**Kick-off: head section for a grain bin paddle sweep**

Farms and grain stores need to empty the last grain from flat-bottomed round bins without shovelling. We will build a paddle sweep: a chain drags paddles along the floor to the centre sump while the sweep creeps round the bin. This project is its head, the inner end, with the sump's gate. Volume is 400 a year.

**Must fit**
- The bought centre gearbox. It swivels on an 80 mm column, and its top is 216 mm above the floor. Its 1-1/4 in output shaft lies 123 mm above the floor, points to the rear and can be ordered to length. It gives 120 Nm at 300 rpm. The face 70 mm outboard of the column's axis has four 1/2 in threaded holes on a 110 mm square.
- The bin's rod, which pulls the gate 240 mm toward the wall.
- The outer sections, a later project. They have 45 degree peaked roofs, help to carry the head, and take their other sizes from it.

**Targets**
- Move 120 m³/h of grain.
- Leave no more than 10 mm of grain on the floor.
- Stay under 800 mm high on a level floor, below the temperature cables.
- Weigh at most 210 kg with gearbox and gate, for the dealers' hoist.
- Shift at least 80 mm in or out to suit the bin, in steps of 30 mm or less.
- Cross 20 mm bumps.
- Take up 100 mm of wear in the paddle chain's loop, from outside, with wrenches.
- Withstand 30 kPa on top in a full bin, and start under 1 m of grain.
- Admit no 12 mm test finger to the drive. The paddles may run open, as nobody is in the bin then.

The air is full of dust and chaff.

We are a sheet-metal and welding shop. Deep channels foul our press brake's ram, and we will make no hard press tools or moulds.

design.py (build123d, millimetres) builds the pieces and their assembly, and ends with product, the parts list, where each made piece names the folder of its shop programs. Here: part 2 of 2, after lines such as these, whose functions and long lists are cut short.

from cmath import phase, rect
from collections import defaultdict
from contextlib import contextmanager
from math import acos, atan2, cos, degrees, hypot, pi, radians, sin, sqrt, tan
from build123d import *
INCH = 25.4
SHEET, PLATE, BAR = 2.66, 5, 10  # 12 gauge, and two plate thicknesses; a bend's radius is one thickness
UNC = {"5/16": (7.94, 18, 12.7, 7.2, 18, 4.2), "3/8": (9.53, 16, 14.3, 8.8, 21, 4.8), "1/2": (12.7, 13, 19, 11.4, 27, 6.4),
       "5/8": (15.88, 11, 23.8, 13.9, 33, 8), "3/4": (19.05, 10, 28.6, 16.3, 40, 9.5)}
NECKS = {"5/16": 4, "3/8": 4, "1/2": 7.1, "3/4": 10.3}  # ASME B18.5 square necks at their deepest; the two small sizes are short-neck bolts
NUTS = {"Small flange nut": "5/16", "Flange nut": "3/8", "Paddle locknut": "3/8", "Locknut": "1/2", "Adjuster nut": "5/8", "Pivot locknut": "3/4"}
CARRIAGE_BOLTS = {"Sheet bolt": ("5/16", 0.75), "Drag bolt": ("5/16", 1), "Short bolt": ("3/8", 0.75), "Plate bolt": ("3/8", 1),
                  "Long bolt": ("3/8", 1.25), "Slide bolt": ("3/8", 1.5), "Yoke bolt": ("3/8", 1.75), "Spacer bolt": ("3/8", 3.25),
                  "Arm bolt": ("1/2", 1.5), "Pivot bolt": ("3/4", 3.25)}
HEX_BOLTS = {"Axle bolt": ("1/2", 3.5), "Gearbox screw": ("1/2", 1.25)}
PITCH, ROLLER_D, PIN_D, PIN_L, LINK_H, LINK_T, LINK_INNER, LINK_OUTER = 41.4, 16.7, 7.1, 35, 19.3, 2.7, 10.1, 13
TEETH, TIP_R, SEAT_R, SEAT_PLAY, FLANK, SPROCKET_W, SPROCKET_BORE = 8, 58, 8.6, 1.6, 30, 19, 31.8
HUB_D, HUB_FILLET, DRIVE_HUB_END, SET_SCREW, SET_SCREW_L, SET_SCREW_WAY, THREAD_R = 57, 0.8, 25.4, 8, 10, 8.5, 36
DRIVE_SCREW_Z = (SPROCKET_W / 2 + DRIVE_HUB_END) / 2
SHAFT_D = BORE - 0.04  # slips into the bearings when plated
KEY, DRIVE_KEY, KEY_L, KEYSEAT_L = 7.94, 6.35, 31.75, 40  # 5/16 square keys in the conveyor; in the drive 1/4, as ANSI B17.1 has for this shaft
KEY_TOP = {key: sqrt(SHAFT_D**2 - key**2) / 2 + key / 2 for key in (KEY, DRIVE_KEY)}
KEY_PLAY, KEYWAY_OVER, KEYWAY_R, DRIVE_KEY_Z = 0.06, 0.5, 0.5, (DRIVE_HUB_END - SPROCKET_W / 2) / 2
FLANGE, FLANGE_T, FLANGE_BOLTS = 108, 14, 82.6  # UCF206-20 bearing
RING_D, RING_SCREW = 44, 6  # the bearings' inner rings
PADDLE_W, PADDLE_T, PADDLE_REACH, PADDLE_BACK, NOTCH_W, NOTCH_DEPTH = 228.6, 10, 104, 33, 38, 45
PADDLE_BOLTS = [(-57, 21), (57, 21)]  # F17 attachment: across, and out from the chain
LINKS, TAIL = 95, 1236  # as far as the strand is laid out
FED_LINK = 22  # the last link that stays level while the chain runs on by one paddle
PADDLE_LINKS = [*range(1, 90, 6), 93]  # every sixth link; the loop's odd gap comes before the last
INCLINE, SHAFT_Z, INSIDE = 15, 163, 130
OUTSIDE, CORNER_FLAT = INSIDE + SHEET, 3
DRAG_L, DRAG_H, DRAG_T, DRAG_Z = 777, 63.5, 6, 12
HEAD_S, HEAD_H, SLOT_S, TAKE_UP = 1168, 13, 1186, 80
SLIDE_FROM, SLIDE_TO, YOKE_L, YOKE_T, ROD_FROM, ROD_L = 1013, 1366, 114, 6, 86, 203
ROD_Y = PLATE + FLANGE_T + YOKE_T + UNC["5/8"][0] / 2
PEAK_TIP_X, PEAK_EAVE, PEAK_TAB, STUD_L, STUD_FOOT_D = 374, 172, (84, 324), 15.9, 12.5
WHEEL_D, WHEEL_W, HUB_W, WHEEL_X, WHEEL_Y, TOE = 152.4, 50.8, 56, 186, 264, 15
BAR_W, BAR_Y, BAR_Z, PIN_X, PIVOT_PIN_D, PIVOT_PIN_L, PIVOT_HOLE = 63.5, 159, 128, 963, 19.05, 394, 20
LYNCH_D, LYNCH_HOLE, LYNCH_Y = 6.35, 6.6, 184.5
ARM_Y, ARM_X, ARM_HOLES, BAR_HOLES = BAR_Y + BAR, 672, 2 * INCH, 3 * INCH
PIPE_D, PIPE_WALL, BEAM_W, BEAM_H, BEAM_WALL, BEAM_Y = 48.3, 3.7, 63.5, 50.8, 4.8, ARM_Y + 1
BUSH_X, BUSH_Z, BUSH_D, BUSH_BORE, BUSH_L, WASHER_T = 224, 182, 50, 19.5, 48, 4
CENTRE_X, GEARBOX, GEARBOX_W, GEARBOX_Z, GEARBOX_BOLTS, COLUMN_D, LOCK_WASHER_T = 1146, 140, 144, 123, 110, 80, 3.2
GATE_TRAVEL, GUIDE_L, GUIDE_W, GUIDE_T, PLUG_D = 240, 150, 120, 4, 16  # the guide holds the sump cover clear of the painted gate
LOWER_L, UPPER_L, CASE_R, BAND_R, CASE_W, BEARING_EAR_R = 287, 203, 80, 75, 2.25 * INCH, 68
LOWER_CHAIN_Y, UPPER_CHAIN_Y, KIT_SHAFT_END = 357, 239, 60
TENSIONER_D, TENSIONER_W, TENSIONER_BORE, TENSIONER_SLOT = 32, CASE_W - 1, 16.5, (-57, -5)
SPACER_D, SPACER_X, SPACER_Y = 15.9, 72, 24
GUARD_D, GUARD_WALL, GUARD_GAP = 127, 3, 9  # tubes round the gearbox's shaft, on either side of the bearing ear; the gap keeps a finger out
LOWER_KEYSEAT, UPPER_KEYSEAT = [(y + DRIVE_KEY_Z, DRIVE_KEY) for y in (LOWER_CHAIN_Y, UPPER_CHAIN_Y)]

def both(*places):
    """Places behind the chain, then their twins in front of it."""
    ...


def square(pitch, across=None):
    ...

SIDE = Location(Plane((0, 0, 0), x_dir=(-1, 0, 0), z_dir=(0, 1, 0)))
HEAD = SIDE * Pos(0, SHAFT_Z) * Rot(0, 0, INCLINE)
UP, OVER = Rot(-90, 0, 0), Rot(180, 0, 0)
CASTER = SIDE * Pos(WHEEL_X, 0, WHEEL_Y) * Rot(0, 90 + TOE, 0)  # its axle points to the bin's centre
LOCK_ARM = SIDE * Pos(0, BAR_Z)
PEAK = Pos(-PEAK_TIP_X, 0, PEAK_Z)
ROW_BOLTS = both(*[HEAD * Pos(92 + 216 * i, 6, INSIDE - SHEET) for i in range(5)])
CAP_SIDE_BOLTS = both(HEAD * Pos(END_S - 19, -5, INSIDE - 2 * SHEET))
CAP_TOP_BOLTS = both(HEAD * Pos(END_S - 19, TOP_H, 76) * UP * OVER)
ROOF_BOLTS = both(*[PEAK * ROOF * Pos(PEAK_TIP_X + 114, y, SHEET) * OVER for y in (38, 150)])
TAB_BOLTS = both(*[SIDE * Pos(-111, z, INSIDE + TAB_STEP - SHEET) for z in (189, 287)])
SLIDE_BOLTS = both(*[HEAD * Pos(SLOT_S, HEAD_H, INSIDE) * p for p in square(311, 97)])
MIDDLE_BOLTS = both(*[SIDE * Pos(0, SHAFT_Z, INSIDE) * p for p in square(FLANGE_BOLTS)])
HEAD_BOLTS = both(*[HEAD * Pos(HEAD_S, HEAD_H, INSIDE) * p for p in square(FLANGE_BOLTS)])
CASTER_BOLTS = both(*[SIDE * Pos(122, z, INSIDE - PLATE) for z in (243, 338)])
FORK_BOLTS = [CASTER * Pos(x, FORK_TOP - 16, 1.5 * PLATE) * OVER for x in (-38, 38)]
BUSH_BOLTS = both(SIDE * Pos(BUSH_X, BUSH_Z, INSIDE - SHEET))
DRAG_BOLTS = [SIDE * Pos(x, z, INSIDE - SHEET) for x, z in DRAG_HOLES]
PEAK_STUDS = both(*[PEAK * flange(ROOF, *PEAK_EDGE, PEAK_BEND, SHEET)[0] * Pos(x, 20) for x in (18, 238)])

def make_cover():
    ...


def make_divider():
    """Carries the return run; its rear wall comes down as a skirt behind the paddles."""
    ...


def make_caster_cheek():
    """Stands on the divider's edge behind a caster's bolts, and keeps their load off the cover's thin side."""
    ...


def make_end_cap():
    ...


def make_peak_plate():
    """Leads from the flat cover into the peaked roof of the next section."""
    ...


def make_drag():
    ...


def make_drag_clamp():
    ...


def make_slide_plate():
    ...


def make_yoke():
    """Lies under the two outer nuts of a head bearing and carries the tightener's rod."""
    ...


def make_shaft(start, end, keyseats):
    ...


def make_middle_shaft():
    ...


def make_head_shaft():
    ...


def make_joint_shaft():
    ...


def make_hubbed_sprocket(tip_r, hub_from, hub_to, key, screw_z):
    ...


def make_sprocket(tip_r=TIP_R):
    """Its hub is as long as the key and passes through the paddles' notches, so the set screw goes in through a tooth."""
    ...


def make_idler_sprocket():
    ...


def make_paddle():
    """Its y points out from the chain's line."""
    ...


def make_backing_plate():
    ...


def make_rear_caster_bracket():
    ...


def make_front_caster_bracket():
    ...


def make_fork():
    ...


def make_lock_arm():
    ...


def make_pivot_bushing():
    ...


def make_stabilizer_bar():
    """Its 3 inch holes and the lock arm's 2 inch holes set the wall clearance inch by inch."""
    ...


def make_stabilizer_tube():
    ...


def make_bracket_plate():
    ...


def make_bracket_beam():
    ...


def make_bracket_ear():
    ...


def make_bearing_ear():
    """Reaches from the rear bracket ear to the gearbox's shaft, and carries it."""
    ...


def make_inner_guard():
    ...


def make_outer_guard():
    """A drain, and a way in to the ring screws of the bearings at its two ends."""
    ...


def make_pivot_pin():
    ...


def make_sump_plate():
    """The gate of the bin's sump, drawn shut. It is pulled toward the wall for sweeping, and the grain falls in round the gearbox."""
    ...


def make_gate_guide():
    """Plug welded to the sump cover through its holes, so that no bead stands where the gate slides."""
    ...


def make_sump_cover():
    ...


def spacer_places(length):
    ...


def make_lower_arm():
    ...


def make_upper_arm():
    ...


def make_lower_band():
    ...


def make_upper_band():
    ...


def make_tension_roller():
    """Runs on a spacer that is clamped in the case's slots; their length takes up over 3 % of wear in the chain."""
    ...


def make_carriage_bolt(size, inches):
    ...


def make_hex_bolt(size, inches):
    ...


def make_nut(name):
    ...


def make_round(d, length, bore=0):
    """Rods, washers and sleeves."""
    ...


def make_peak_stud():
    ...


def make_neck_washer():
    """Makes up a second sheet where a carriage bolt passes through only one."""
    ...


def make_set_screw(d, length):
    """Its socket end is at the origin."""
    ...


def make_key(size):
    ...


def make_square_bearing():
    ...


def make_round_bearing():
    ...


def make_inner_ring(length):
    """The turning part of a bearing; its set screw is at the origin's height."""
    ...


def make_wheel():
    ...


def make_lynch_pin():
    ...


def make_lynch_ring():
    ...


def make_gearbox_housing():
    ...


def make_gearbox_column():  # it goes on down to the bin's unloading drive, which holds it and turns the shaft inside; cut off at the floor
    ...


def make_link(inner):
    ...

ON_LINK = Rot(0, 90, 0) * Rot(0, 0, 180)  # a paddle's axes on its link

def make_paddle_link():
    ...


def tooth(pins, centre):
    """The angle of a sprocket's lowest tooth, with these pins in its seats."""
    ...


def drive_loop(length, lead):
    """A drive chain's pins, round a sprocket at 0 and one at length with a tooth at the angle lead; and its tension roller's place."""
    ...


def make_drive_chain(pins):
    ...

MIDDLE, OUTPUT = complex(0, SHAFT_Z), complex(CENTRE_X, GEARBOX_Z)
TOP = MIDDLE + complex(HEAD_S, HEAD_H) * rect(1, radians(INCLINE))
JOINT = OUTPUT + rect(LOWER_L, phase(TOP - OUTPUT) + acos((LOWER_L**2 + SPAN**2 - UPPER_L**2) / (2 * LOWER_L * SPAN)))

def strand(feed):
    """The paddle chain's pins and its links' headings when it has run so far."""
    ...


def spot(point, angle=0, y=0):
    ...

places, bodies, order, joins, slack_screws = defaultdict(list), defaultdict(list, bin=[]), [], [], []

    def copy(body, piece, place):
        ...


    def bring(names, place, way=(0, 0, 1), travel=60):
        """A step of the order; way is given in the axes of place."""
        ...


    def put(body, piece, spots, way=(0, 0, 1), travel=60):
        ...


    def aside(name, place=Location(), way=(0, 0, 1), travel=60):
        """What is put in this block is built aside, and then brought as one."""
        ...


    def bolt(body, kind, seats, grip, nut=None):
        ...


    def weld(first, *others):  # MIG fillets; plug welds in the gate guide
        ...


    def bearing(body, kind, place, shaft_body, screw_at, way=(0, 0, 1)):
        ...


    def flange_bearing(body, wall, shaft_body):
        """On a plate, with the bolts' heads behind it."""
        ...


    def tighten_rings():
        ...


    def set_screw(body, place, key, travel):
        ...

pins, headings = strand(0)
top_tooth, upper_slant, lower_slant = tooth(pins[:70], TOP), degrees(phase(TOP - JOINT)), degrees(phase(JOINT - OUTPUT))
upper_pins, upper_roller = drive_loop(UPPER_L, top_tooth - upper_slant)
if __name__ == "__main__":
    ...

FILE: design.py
    joint_tooth = tooth(upper_pins, 0) + upper_slant
    lower_pins, lower_roller = drive_loop(LOWER_L, joint_tooth - lower_slant)
    middle, top = spot(MIDDLE, tooth(pins[:70], MIDDLE)), spot(TOP, top_tooth)
    joint, output = spot(JOINT, joint_tooth), spot(OUTPUT, tooth(lower_pins, 0) + lower_slant)
    centre, gearbox, pivot = Pos(-CENTRE_X, 0), spot(OUTPUT), SIDE * Pos(PIN_X, BAR_Z)

    # Sump, gearbox, pivot bracket and stabilizer
    put("gate", "Sump plate", [centre])
    with aside("sump cover"):
        weld(*put("bin", "Gate guide", [centre]), *put("bin", "Sump cover", [centre * Pos(0, 0, GUIDE_T)]))
    bring([copy("bin", "Gearbox column", centre), copy("gearbox", "Gearbox housing", gearbox), copy("output shaft", "Gearbox shaft", output)], centre)
    face, ring = gearbox * Pos(-GEARBOX / 2, 0) * Rot(0, -90, 0), gearbox * Pos(0, 0, BEAM_Y + BAR)
    with aside("pivot bracket", SIDE, travel=300):
        weld(*put("gearbox", "Bracket beam", [SIDE * Pos(CENTRE_X - GEARBOX / 2 - BAR - BEAM_W / 2, BAR_Z)]),
             *put("gearbox", "Bracket plate", [face], (0, 0, -1)), *put("gearbox", "Bracket ear", both(pivot * Pos(0, 0, BEAM_Y + BAR / 2))))
        weld("Bracket ear-1", *put("gearbox", "Bearing ear", [ring]))
        weld("Bearing ear-1", *put("gearbox", "Inner guard", [gearbox * Pos(0, 0, GEARBOX_W / 2 + GUARD_GAP)], (0, 0, -1)),
             *put("gearbox", "Outer guard", [ring * Pos(0, 0, PLATE)]))
        flange_bearing("gearbox", ring, "output shaft")  # its nuts stay slack until the gearbox screws are tight; a socket reaches them through the outer guard
    put("gearbox", "Lock washer", [face * p * Pos(0, 0, BAR) for p in square(GEARBOX_BOLTS)], travel=20)
    put("gearbox", "Gearbox screw", [place * Pos(0, 0, LOCK_WASHER_T) * OVER for place in places["Lock washer"]], (0, 0, -1), 40)
    tighten_rings()
    with aside("stabilizer", SIDE, (-1, 0, 0), 100):
        weld(*put("stabilizer", "Stabilizer tube", [pivot]), *put("stabilizer", "Stabilizer bar", both(LOCK_ARM * Pos(0, 0, BAR_Y + BAR / 2))))
    put("gearbox", "Pivot pin", [pivot], (0, 0, -1), PIVOT_PIN_L)
    for place in (pivot * Pos(0, 0, LYNCH_Y), pivot * Pos(0, 0, -LYNCH_Y) * Rot(0, 180, 0)):
        bring([copy("gearbox", "Lynch pin", place), copy("gearbox", "Lynch ring", place)], place, (0, 1, 0))

    # The head
    with aside("head", SIDE, (-1, 0, 0), 800):
        weld(*put("head", "Cover", [HEAD]), *put("head", "Peak stud", PEAK_STUDS))
        bring([copy("head", "Peak plate", PEAK)], PEAK_STUDS[0])
        put("head", "Flange nut", [stud * Pos(0, 0, SHEET) for stud in PEAK_STUDS], travel=30)
        put("head", "Neck washer", [seat * Pos(0, 0, SHEET) for seat in ROOF_BOLTS] + [seat * Pos(0, 0, SHEET) * OVER for seat in TAB_BOLTS], travel=10)
        bolt("head", "Short bolt", ROOF_BOLTS + TAB_BOLTS, 2 * SHEET)  # kept here until the next section takes the washers' place
        with aside("divider", HEAD, (0, -1, 0), 300):
            weld(*put("head", "Divider", [HEAD]), *put("head", "Caster cheek", [HEAD * Pos(0, 0, y) for y in (INSIDE - PLATE, -INSIDE)], (0, 1, 0)))
        bolt("head", "Sheet bolt", ROW_BOLTS, 2 * SHEET)
        put("head", "Drag", [SIDE * Pos(0, 0, INSIDE)])
        put("head", "Drag clamp", [SIDE * Pos(0, 0, INSIDE + DRAG_T)])
        bolt("head", "Drag bolt", DRAG_BOLTS, 2 * SHEET + DRAG_T)
        for name, sprocket, place in (("Middle shaft", "Idler sprocket", middle), ("Head shaft", "Sprocket", top)):
            put(name.lower(), sprocket, [place], (1, 0, 0), 200)
            with aside("keyed " + name.lower(), place, travel=350):
                put(name.lower(), name, [place])
                put(name.lower(), "Key", [place], (1, 0, 0))
            set_screw(name.lower(), place, KEY, 45)
        for place in both(SIDE * Pos(0, SHAFT_Z, OUTSIDE)):
            place *= Rot(0, 0, 0 if place.position.Y > 0 else 180)
            put("middle shaft", "Ring set screw", [bearing("head", "Square bearing", place, "middle shaft", 36)], travel=20)
        put("head", "Neck washer", [seat * Pos(0, 0, -SHEET) for seat in MIDDLE_BOLTS[::2]], (0, 0, -1), 10)
        bolt("head", "Long bolt", [seat * Pos(0, 0, -SHEET) for seat in MIDDLE_BOLTS], 2 * SHEET + FLANGE_T)
        for side, wall in enumerate(both(HEAD * Pos(HEAD_S, HEAD_H, OUTSIDE))):
            body, place = "take-up", wall * Pos(0, 0, PLATE) * Rot(0, 0, 180 * side)
            rod, ear = wall * Pos(ROD_FROM, 0, ROD_Y) * Rot(0, 90, 0), SLIDE_TO - HEAD_S - ROD_FROM
            with aside(f"slide {side + 1}", wall):
                put("head", "Slide plate", [wall * Pos(SLOT_S - HEAD_S, 0)])
                with aside(f"tightener {side + 1}", wall, (-1, 0, 0), 120):
                    weld(*put(body, "Yoke", [wall * Pos(0, 0, PLATE + FLANGE_T)]), *put(body, "Tightener rod", [rod], (-1, 0, 0)))
                    put(f"lock nut {side + 1}", "Adjuster nut", [rod * Pos(0, 0, ear) * OVER], (0, 0, -1), 120)
                put(f"draw nut {side + 1}", "Adjuster nut", [rod * Pos(0, 0, ear + PLATE)], travel=100)
                screw = bearing(body, "Square bearing", place, "head shaft", 36, (2 * side - 1, 0, 0))
            put("head shaft", "Ring set screw", [screw], travel=20)
        for seat in SLIDE_BOLTS[::2]:  # in through the open end, over the ramp
            order.append({"put": [copy("head", "Plate bolt", seat)], "path": [seat.z_axis.direction * -40, HEAD.x_axis.direction * 420]})
        put("head", "Flange nut", [seat * Pos(0, 0, SHEET + PLATE) for seat in SLIDE_BOLTS[::2]], travel=30)
        bolt("head", "Plate bolt", [seat * Pos(0, 0, -SHEET) for seat in SLIDE_BOLTS[1::2]], 2 * SHEET + PLATE)
        bolt("take-up", "Yoke bolt", HEAD_BOLTS[::4] + HEAD_BOLTS[1::4], SHEET + PLATE + FLANGE_T + YOKE_T)
        bolt("take-up", "Slide bolt", HEAD_BOLTS[2::4] + HEAD_BOLTS[3::4], SHEET + PLATE + FLANGE_T)
        put("head", "End cap", [HEAD], (1, 0, 0))
        bolt("head", "Sheet bolt", CAP_TOP_BOLTS, 2 * SHEET)
        bolt("head", "Sheet bolt", CAP_SIDE_BOLTS, 3 * SHEET)
        put("head", "Pivot bushing", [p * Pos(0, 0, 2 * SHEET) for p in BUSH_BOLTS])
        put("stabilizer", "Lock arm", [LOCK_ARM * Pos(0, 0, ARM_Y + BAR / 2)])
        put("stabilizer", "Lock arm", [LOCK_ARM * Pos(0, 0, -ARM_Y - BAR / 2)], (0, 0, -1))
        put("head", "Pivot washer", [p * Pos(0, 0, 2 * SHEET + BUSH_L) for p in BUSH_BOLTS])
        bolt("head", "Pivot bolt", BUSH_BOLTS, 2 * SHEET + BUSH_L + WASHER_T)
        for seat in CASTER_BOLTS:  # in through the mouth, over the divider
            order.append({"put": [copy("head", "Plate bolt", seat)], "path": [seat.z_axis.direction * -70, HEAD.x_axis.direction * -320]})
        for side, (name, frame, axle) in enumerate(zip(("Rear", "Front"), both(CASTER), both(CASTER * Pos(0, WHEEL_D / 2)))):
            upright = frame * Rot(180 * side, 0, 0)
            with aside(name.lower() + " caster", CASTER_BOLTS[2 * side]):
                put("head", name + " caster bracket", [frame])
                put("head", "Fork", [upright, upright * Rot(0, 180, 0)])
                bolt("head", "Long bolt", both(*FORK_BOLTS)[2 * side:2 * side + 2], 3 * PLATE)
                bring([copy(name.lower() + " wheel", "Wheel", axle), copy("head", "Wheel sleeve", axle * Pos(0, 0, -HUB_W / 2))], upright, (0, -1, 0), 120)
                bolt("head", "Axle bolt", [axle * Pos(0, 0, HUB_W / 2 + PLATE) * OVER], HUB_W + 2 * PLATE)
        put("head", "Flange nut", [seat * Pos(0, 0, SHEET + 2 * PLATE) for seat in CASTER_BOLTS])
    # Other pairs of holes set the head up to 4 inches further in or out; it is re-bolted for that, and has no joint
    seats = both(*[LOCK_ARM * Pos(ARM_X - i * ARM_HOLES, 0, ARM_Y + BAR) * OVER for i in (0, 3)])
    bring([copy("stabilizer", "Locknut", seat * Pos(0, 0, 2 * BAR)) for seat in seats], SIDE, (0, 1, 0), 500)
    put("stabilizer", "Arm bolt", seats, (0, 0, -1))

    # The pivot kit: gearbox shaft, lower chain, joint shaft, upper chain, head shaft
    def chain_case(name, frame, length, roller, driver, driven):
        """The inner wall with its bearings, then sprockets, chain and roller, then the outer wall with the band."""
        body, ends = name.lower() + " arm", [(frame * Rot(0, 0, 180), driver[0]), (frame * Pos(length, 0), driven[0])]
        seats, y = [frame * p * Pos(0, 0, -CASE_W / 2 - PLATE) for p in (*spacer_places(length), roller)], frame.position.Y
        with aside(body, frame, travel=200):
            put(body, name + " arm", [frame * Pos(0, 0, -CASE_W / 2 - PLATE)])
            for end, shaft in ends:
                flange_bearing(body, end * OVER * Pos(0, 0, CASE_W / 2), shaft)
            put(body, "Spacer bolt", seats, (0, 0, -1), 90)
            put(body, "Spacer", [seat * Pos(0, 0, PLATE) for seat in seats], travel=80)
            put(body, "Tension roller", [frame * roller * Pos(0, 0, -TENSIONER_W / 2)], travel=80)
        if "Joint shaft" not in places:
            put("joint shaft", "Joint shaft", [joint], travel=80)
        for shaft, place in (driver, driven):
            put(shaft, "Drive key", [place * Pos(0, 0, y + DRIVE_KEY_Z)], (1, 0, 0), 15)
            put(shaft, "Drive sprocket", [place * Pos(0, 0, y)], travel=200)
            set_screw(shaft, place * Pos(0, 0, y + DRIVE_SCREW_Z), DRIVE_KEY, 15)
        order.append({"put": [copy(body, name + " chain", frame)], "in_place": "wound"})
        with aside(body + " cover", frame, travel=220):
            weld(*put(body, name + " arm", [frame * Pos(0, 0, CASE_W / 2)]), *put(body, name + " band", [frame], (0, 0, -1)))
            for end, shaft in ends:
                flange_bearing(body, end * Pos(0, 0, CASE_W / 2), shaft)
        put(body, "Flange nut", [seat * Pos(0, 0, CASE_W + 2 * PLATE) for seat in seats], travel=30)
        tighten_rings()

    chain_case("Upper", spot(JOINT, upper_slant, UPPER_CHAIN_Y), UPPER_L, upper_roller, ("joint shaft", joint), ("head shaft", top))
    chain_case("Lower", spot(OUTPUT, lower_slant, LOWER_CHAIN_Y), LOWER_L, lower_roller, ("output shaft", output), ("joint shaft", joint))

    # The paddle chain comes riveted, takes its paddles on the bench, and is fed through last; every link is a body
    frames = [spot((a + b) / 2, heading) for a, b, heading in zip(pins, pins[1:], headings)]
    links = [copy(f"link {i}", "Paddle link" if i in PADDLE_LINKS else "Outer link" if i % 2 else "Inner link", p) for i, p in enumerate(frames)]
    with aside("paddle chain"):
        bring(links, SIDE)
        for i in PADDLE_LINKS:
            paddle = frames[i] * ON_LINK
            put(f"link {i}", "Paddle", [paddle], (0, 1, 0))
            put(f"link {i}", "Backing plate", [paddle * Pos(0, 0, PADDLE_T)], (0, 1, 0))
            bolt(f"link {i}", "Long bolt", [paddle * Pos(x, y, PADDLE_T + SHEET) * OVER for x, y in PADDLE_BOLTS], SHEET + PADDLE_T + LINK_T, "Paddle locknut")
    order[-1] = {"put": ["@paddle chain"], "in_place": "threaded"}

    def copies(name, piece):
        return [place * piece for place in places[name]]

    def fastener(name):
        if name in NUTS:
            return copies(name, make_nut(name))
        return copies(name, make_hex_bolt(*HEX_BOLTS[name]) if name in HEX_BOLTS else make_carriage_bolt(*CARRIAGE_BOLTS[name]))

    assembly = Compound(children=[
        *copies("Cover", make_cover()),  # Cover
        *copies("Divider", make_divider()),  # Divider

        *copies("Caster cheek", make_caster_cheek()),  # Caster cheek
        *copies("End cap", make_end_cap()),  # End cap
        *copies("Peak plate", make_peak_plate()),  # Peak plate
        *copies("Drag", make_drag()),  # Drag
        *copies("Drag clamp", make_drag_clamp()),  # Drag clamp
        *copies("Slide plate", make_slide_plate()),  # Slide plate
        *copies("Yoke", make_yoke()),  # Yoke
        *copies("Middle shaft", make_middle_shaft()),  # Middle shaft
        *copies("Head shaft", make_head_shaft()),  # Head shaft
        *copies("Joint shaft", make_joint_shaft()),  # Joint shaft
        *copies("Sprocket", make_sprocket()),  # Sprocket
        *copies("Idler sprocket", make_idler_sprocket()),  # Idler sprocket
        *copies("Paddle", make_paddle()),  # Paddle
        *copies("Backing plate", make_backing_plate()),  # Backing plate
        *copies("Front caster bracket", make_front_caster_bracket()),  # Front caster bracket
        *copies("Rear caster bracket", make_rear_caster_bracket()),  # Rear caster bracket
        *copies("Fork", make_fork()),  # Fork
        *copies("Lock arm", make_lock_arm()),  # Lock arm
        *copies("Pivot bushing", make_pivot_bushing()),  # Pivot bushing
        *copies("Stabilizer bar", make_stabilizer_bar()),  # Stabilizer bar
        *copies("Stabilizer tube", make_stabilizer_tube()),  # Stabilizer tube
        *copies("Bracket plate", make_bracket_plate()),  # Bracket plate
        *copies("Bracket beam", make_bracket_beam()),  # Bracket beam
        *copies("Bracket ear", make_bracket_ear()),  # Bracket ear
        *copies("Bearing ear", make_bearing_ear()),  # Bearing ear
        *copies("Inner guard", make_inner_guard()),  # Inner guard
        *copies("Outer guard", make_outer_guard()),  # Outer guard
        *copies("Pivot pin", make_pivot_pin()),  # Pivot pin
        *copies("Sump plate", make_sump_plate()),  # Sump plate
        *copies("Sump cover", make_sump_cover()),  # Sump cover
        *copies("Gate guide", make_gate_guide()),  # Gate guide
        *copies("Lower arm", make_lower_arm()),  # Lower arm
        *copies("Upper arm", make_upper_arm()),  # Upper arm
        *copies("Lower band", make_lower_band()),  # Lower band
        *copies("Upper band", make_upper_band()),  # Upper band
        *copies("Tension roller", make_tension_roller()),  # Tension roller
        *copies("Gearbox column", make_gearbox_column()),  # Gearbox column
        *copies("Gearbox housing", make_gearbox_housing()),  # Gearbox housing
        *copies("Gearbox shaft", make_shaft(50.5, LOWER_CHAIN_Y + KIT_SHAFT_END, [LOWER_KEYSEAT])),  # Gearbox shaft
        *copies("Square bearing", make_square_bearing()),  # Square bearing
        *copies("Square bearing ring", make_inner_ring(38)),  # Square bearing ring
        *copies("Round bearing", make_round_bearing()),  # Round bearing
        *copies("Round bearing ring", make_inner_ring(30)),  # Round bearing ring
        *copies("Wheel", make_wheel()),  # Wheel
        *copies("Wheel sleeve", make_round(19.1, HUB_W, 12.9)),  # Wheel sleeve
        *copies("Inner link", make_link(True)),  # Inner link
        *copies("Outer link", make_link(False)),  # Outer link
        *copies("Paddle link", make_paddle_link()),  # Paddle link
        *copies("Lower chain", make_drive_chain(lower_pins)),  # Lower chain
        *copies("Upper chain", make_drive_chain(upper_pins)),  # Upper chain
        *copies("Drive sprocket", make_hubbed_sprocket(TIP_R, -SPROCKET_W / 2, DRIVE_HUB_END, DRIVE_KEY, DRIVE_SCREW_Z)),  # Drive sprocket
        *copies("Key", make_key(KEY)),  # Key
        *copies("Drive key", make_key(DRIVE_KEY)),  # Drive key
        *copies("Sprocket set screw", make_set_screw(SET_SCREW, SET_SCREW_L)),  # Sprocket set screw
        *copies("Ring set screw", make_set_screw(RING_SCREW, 6)),  # Ring set screw
        *copies("Tightener rod", make_round(UNC["5/8"][0], ROD_L)),  # Tightener rod
        *copies("Peak stud", make_peak_stud()),  # Peak stud
        *copies("Spacer", make_round(SPACER_D, CASE_W, 9.9)),  # Spacer
        *copies("Neck washer", make_neck_washer()),  # Neck washer
        *copies("Lock washer", make_round(22, LOCK_WASHER_T, 13.1)),  # Lock washer
        *copies("Pivot washer", make_round(BUSH_D, WASHER_T, 20.6)),  # Pivot washer
        *copies("Lynch pin", make_lynch_pin()),  # Lynch pin
        *copies("Lynch ring", make_lynch_ring()),  # Lynch ring
        *fastener("Sheet bolt"),  # Sheet bolt
        *fastener("Drag bolt"),  # Drag bolt
        *fastener("Short bolt"),  # Short bolt
        *fastener("Plate bolt"),  # Plate bolt
        *fastener("Long bolt"),  # Long bolt
        *fastener("Slide bolt"),  # Slide bolt
        *fastener("Yoke bolt"),  # Yoke bolt
        *fastener("Spacer bolt"),  # Spacer bolt
        *fastener("Arm bolt"),  # Arm bolt
        *fastener("Pivot bolt"),  # Pivot bolt
        *fastener("Axle bolt"),  # Axle bolt
        *fastener("Gearbox screw"),  # Gearbox screw
        *fastener("Small flange nut"),  # Small flange nut
        *fastener("Flange nut"),  # Flange nut
        *fastener("Paddle locknut"),  # Paddle locknut
        *fastener("Locknut"),  # Locknut
        *fastener("Adjuster nut"),  # Adjuster nut
        *fastener("Pivot locknut"),  # Pivot locknut
    ])

    def made(material, finish, *names, **more):
        return {name: {"folder": name.lower().replace(" ", "_"), "material": material, "finish": finish, **more} for name in names}

    def bought(what, finish, *names, **more):
        return {name: {"bought": what, "material": "steel", "finish": finish, **more} for name in names}

    def thread(size, male, start, end):
        return {"male": male, "d": UNC[size][0], "pitch": round(INCH / UNC[size][1], 3), "from": start, "to": end}

    def bolt_thread(name, size, length):
        plain = max(0, length - 2 * UNC[size][0] - INCH / 4) if name in HEX_BOLTS else NECKS[size]
        return thread(size, True, [0, 0, plain], [0, 0, length])

    def screw_thread(key, end, z=0):
        return [{"male": False, "d": SET_SCREW, "pitch": 1.25, "from": [KEY_TOP[key], 0, z], "to": [end, 0, z]}]

    def inch(size, inches):
        return f"{size}-{UNC[size][1]} x {inches} in"

    def hinge(name, on, moves, place, **more):
        return {"name": name, "type": "hinge", "on": on, "moves": moves, "at": place.position, "axis": place.z_axis.direction, **more}

    def adjusters(side):
        """The two nuts that move a head bearing and lock it on the slide plate's ear."""
        lead, (inner, outer) = INCH / UNC["5/8"][1], places["Adjuster nut"][2 * side - 2:2 * side]
        to_yoke, to_end = SLIDE_TO - HEAD_S - YOKE_L - UNC["5/8"][3], HEAD_S + ROD_FROM + ROD_L - SLIDE_TO - PLATE
        return [hinge(f"lock nut {side}", "take-up", f"lock nut {side}", inner, type="screw", pitch=lead, range=[0, 360 * to_yoke / lead]),
                hinge(f"draw nut {side}", "take-up", f"draw nut {side}", outer, type="screw", pitch=lead, range=[0, 360 * to_end / lead], comes_out=True)]

    def chain_pin(i):
        on, moves, place = (i - 1, i, spot(pins[i])) if i > FED_LINK else (i, i - 1, spot(pins[i]) * OVER)
        bent = headings[i] - headings[i - 1]
        return hinge(f"pin {i}", f"link {on}", f"link {moves}", place, range=[-75 - bent, 120 - bent], limp=True)

    def running(feed):
        """The chain's bends when it has run so far and the sweep has crept on; sprockets and drive chains turn with it."""
        turned = [now - drawn for now, drawn in zip(strand(feed)[1], headings)]
        creep = -feed / 16
        roll = creep * hypot(CENTRE_X - WHEEL_X, WHEEL_Y) / (WHEEL_D / 2)
        bends = {f"pin {i}": round(turned[i] - turned[i - 1], 3) for i in range(1, len(links))}
        return {"move": {"sweep": creep, "rear wheel": roll, "front wheel": roll, **bends}, "seconds": 0.1, "steady": True}

    PAINT, ZINC = "#e4e4e2 paint", "zinc steel"
    ring_thread = [{"male": False, "d": RING_SCREW, "pitch": 1, "from": [-SHAFT_D / 2, 0, 0], "to": [-RING_D / 2, 0, 0]}]
    gearbox_threads = [thread("1/2", False, [-GEARBOX / 2, *tuple(p.position)[:2]], [28 - GEARBOX / 2, *tuple(p.position)[:2]]) for p in square(GEARBOX_BOLTS)]
    product = {
        "name": "Grain bin paddle sweep, head section", "yearly": 400, "part_of": "grain bin paddle sweep",
        # The bin's sump holds the gate's guide and the column from below. The paddles run open, so the sweep is started only with nobody in the bin
        "stands": False, "mounted": ["Gate guide-1", "Gearbox column-1"],
        "pieces": {
            **made("mild steel S235", PAINT, "Cover", "Divider", "Caster cheek", "End cap", "Peak plate", "Drag clamp", "Front caster bracket",
                   "Rear caster bracket", "Fork", "Lock arm", "Stabilizer bar", "Stabilizer tube", "Bracket plate", "Bracket beam", "Bracket ear",
                   "Bearing ear", "Inner guard", "Outer guard", "Sump plate", "Sump cover", "Gate guide", "Lower arm", "Upper arm", "Lower band", "Upper band"),
            **made("mild steel S235", ZINC, "Slide plate", "Yoke", "Backing plate"), **made("acetal (POM)", "black plastic", "Tension roller"),
            **made("steel C45", ZINC, "Middle shaft", "Head shaft", "Joint shaft", "Pivot pin", "Pivot bushing"),
            **made("rubber NR", "#b8b8b8 rubber", "Paddle", "Drag"),
            **made("steel C45", "blackened steel", "Sprocket", "Idler sprocket", threads=screw_thread(KEY, THREAD_R)),
            **bought("CA550 sprocket, 8 hardened teeth, B hub, 1-1/4 bore with 1/4 keyway", "blackened steel", "Drive sprocket",
                     threads=screw_thread(DRIVE_KEY, HUB_D / 2, DRIVE_SCREW_Z)),
            **bought("swivelling right-angle bin centre gearbox", PAINT, "Gearbox column"),
            **bought("swivelling right-angle bin centre gearbox", "steel", "Gearbox shaft"),
            **bought("swivelling right-angle bin centre gearbox", PAINT, "Gearbox housing", threads=gearbox_threads),
            **bought("square flange bearing UCF206-20", PAINT, "Square bearing"),
            **bought("square flange bearing UCF206-20", "steel", "Square bearing ring", threads=ring_thread),
            **bought("pressed flange bearing SBPF206-20", ZINC, "Round bearing"),
            **bought("pressed flange bearing SBPF206-20", "steel", "Round bearing ring", threads=ring_thread),
            **bought("caster wheel 6 x 2 in with sleeve", "#d8d8d8 plastic", "Wheel", material="PA6-GF30"),
            **bought("caster wheel 6 x 2 in with sleeve", ZINC, "Wheel sleeve"),
            **bought("CA550 chain with F17 attachments", "steel", "Inner link", "Outer link", "Paddle link"),
            **bought(f"CA550 chain, {len(lower_pins)} links", "steel", "Lower chain"), **bought(f"CA550 chain, {len(upper_pins)} links", "steel", "Upper chain"),
            **bought("square key 5/16 x 1.25 in", "steel", "Key"), **bought("square key 1/4 x 1.25 in", "steel", "Drive key"),
            # Fitted with thread locker; each bearing comes with two ring screws, of which one is drawn
            "Sprocket set screw": {"bought": "ISO4026 M8x10"}, "Ring set screw": {"bought": "ISO4026 M6x6"},
            # Rods and studs are bought bare, and coated after they are welded on
            **bought("threaded rod " + inch("5/8", 8), ZINC, "Tightener rod", threads=[thread("5/8", True, [0, 0, 0], [0, 0, ROD_L])]),
            **bought("flanged weld stud " + inch("3/8", 0.625), "steel", "Peak stud", threads=[thread("3/8", True, [0, 0, SHEET], [0, 0, STUD_L])]),
            **bought("steel spacer 3/8 x 5/8 x 2.25 in", ZINC, "Spacer"), **bought("split lock washer 1/2 in", ZINC, "Lock washer"),
            **bought("square-hole washer 3/8 in, 12 gauge", ZINC, "Neck washer"),
            **bought("flat washer 3/4 in", ZINC, "Pivot washer"), **bought("lynch pin 1/4 in with spring clip ring", ZINC, "Lynch pin"),
            **bought("lynch pin 1/4 in with spring clip ring", ZINC, "Lynch ring", material="spring steel", flexible=True),
            **{name: {"bought": f"{'hex' if name in HEX_BOLTS else 'short-neck carriage' if size in ('5/16', '3/8') else 'carriage'} bolt {inch(size, inches)} grade 5",
                      "material": "steel", "finish": ZINC, "threads": [bolt_thread(name, size, inches * INCH)]} for name, (size, inches) in (CARRIAGE_BOLTS | HEX_BOLTS).items()},
            **{name: {"bought": f"{'centre-lock flange nut' if 'flange' in name.lower() else 'nylon-insert nut' if 'ocknut' in name else 'hex nut'} {size}-{UNC[size][1]}",
                      "material": "steel", "finish": ZINC, "threads": [thread(size, False, [0, 0, 0], [0, 0, UNC[size][3]])]} for name, size in NUTS.items()}},
        "bodies": bodies, "joins": joins, "order": order,

        "joints": [
            # The gate is pulled by the bin's own rod under the floor
            {"name": "gate", "type": "slide", "on": "bin", "moves": "gate", "at": centre.position, "axis": [1, 0, 0], "range": [0, GATE_TRAVEL]},
            hinge("sweep", "bin", "gearbox", centre * Pos(0, 0, GEARBOX_Z - GEARBOX / 2)),
            # The floor sets float and pitch. Both end where the drag meets the sump plate; float also where a paddle meets the gearbox, pitch where the kit's arms are in line
            hinge("float", "gearbox", "stabilizer", pivot, range=[-32, 1.1]),
            # The outer sections balance the head on its casters; without them it sinks onto its drag
            hinge("pitch", "stabilizer", "head", SIDE * Pos(BUSH_X, BUSH_Z), range=[-1.1, 8.3], holds_by="posed"),
            # The arms follow the head. Their tension rollers are taken as bolted fast
            hinge("lower arm", "gearbox", "lower arm", spot(OUTPUT, 0, LOWER_CHAIN_Y), range=[-28, 4]),
            hinge("upper arm", "lower arm", "upper arm", spot(JOINT, 0, UPPER_CHAIN_Y), range=[-31, 80]),
            hinge("output shaft", "gearbox", "output shaft", output), hinge("joint shaft", "lower arm", "joint shaft", spot(JOINT, 0, LOWER_CHAIN_Y)),
            # Each side slides by itself once its four bearing bolts are slack, and these clamp it as well; both are set alike and move as one here
            {"name": "take-up", "type": "slide", "on": "head", "moves": "take-up", "at": top.position, "axis": HEAD.x_axis.direction,
             "range": [SLOT_S - HEAD_S - TAKE_UP / 2, SLOT_S - HEAD_S + TAKE_UP / 2], "holds_by": ["Adjuster nut-2", "Slide plate-1"]},
            *adjusters(1), *adjusters(2),
            hinge("head shaft", "take-up", "head shaft", top), hinge("middle shaft", "head", "middle shaft", middle),
            *[hinge(name, "head", name, axle) for name, axle in zip(("rear wheel", "front wheel"), places["Wheel"])],
            {"name": "feed", "type": "slide", "on": "head", "moves": f"link {FED_LINK}", "at": spot(pins[FED_LINK]).position, "axis": [-1, 0, 0], "range": [0, TAIL], "comes_out": True},
            *[chain_pin(i) for i in range(1, LINKS)]],
        "loops": [{"between": ["upper arm", "head shaft"], "at": spot(TOP, 0, UPPER_CHAIN_Y).position, "axis": [0, 1, 0]},
                  # The return run only lies on the divider, on its paddles
                  {"between": ["head", "link 67"], "type": "slot", "at": spot(pins[67]).position, "axis": [0, 1, 0], "along": HEAD.x_axis.direction}],
        "followers": [{"joint": "middle shaft", "pushed": True, "between": ["Idler sprocket-1", *links[24:32:2]]}, {"joint": "head shaft", "pushed": True, "between": ["Sprocket-1", *links[54:62:4]]}],
        "couples": [
            {"follows": "joint shaft", "drive": "head shaft", "between": ["Drive sprocket-1", "Drive sprocket-2"], "belt": "Upper chain-1"},
            {"follows": "output shaft", "drive": "joint shaft", "between": ["Drive sprocket-3", "Drive sprocket-4"], "belt": "Lower chain-1"}],
        "spec": {"grams": 184000, "loads": [{"joint": "head shaft", "newton_metres": 120}, {"on": "Paddle-1", "newtons": 100, "way": [1, 0, 0]}]},
        "carries": [{"on": ["Cover-1"], "newtons": 4000}],  # grain on the cover as the sweep starts
        "show": [{"move": {"gate": GATE_TRAVEL}, "seconds": 1}, *[running(PITCH * step / 8) for step in range(1, 6 * 8 + 1)]],
    }
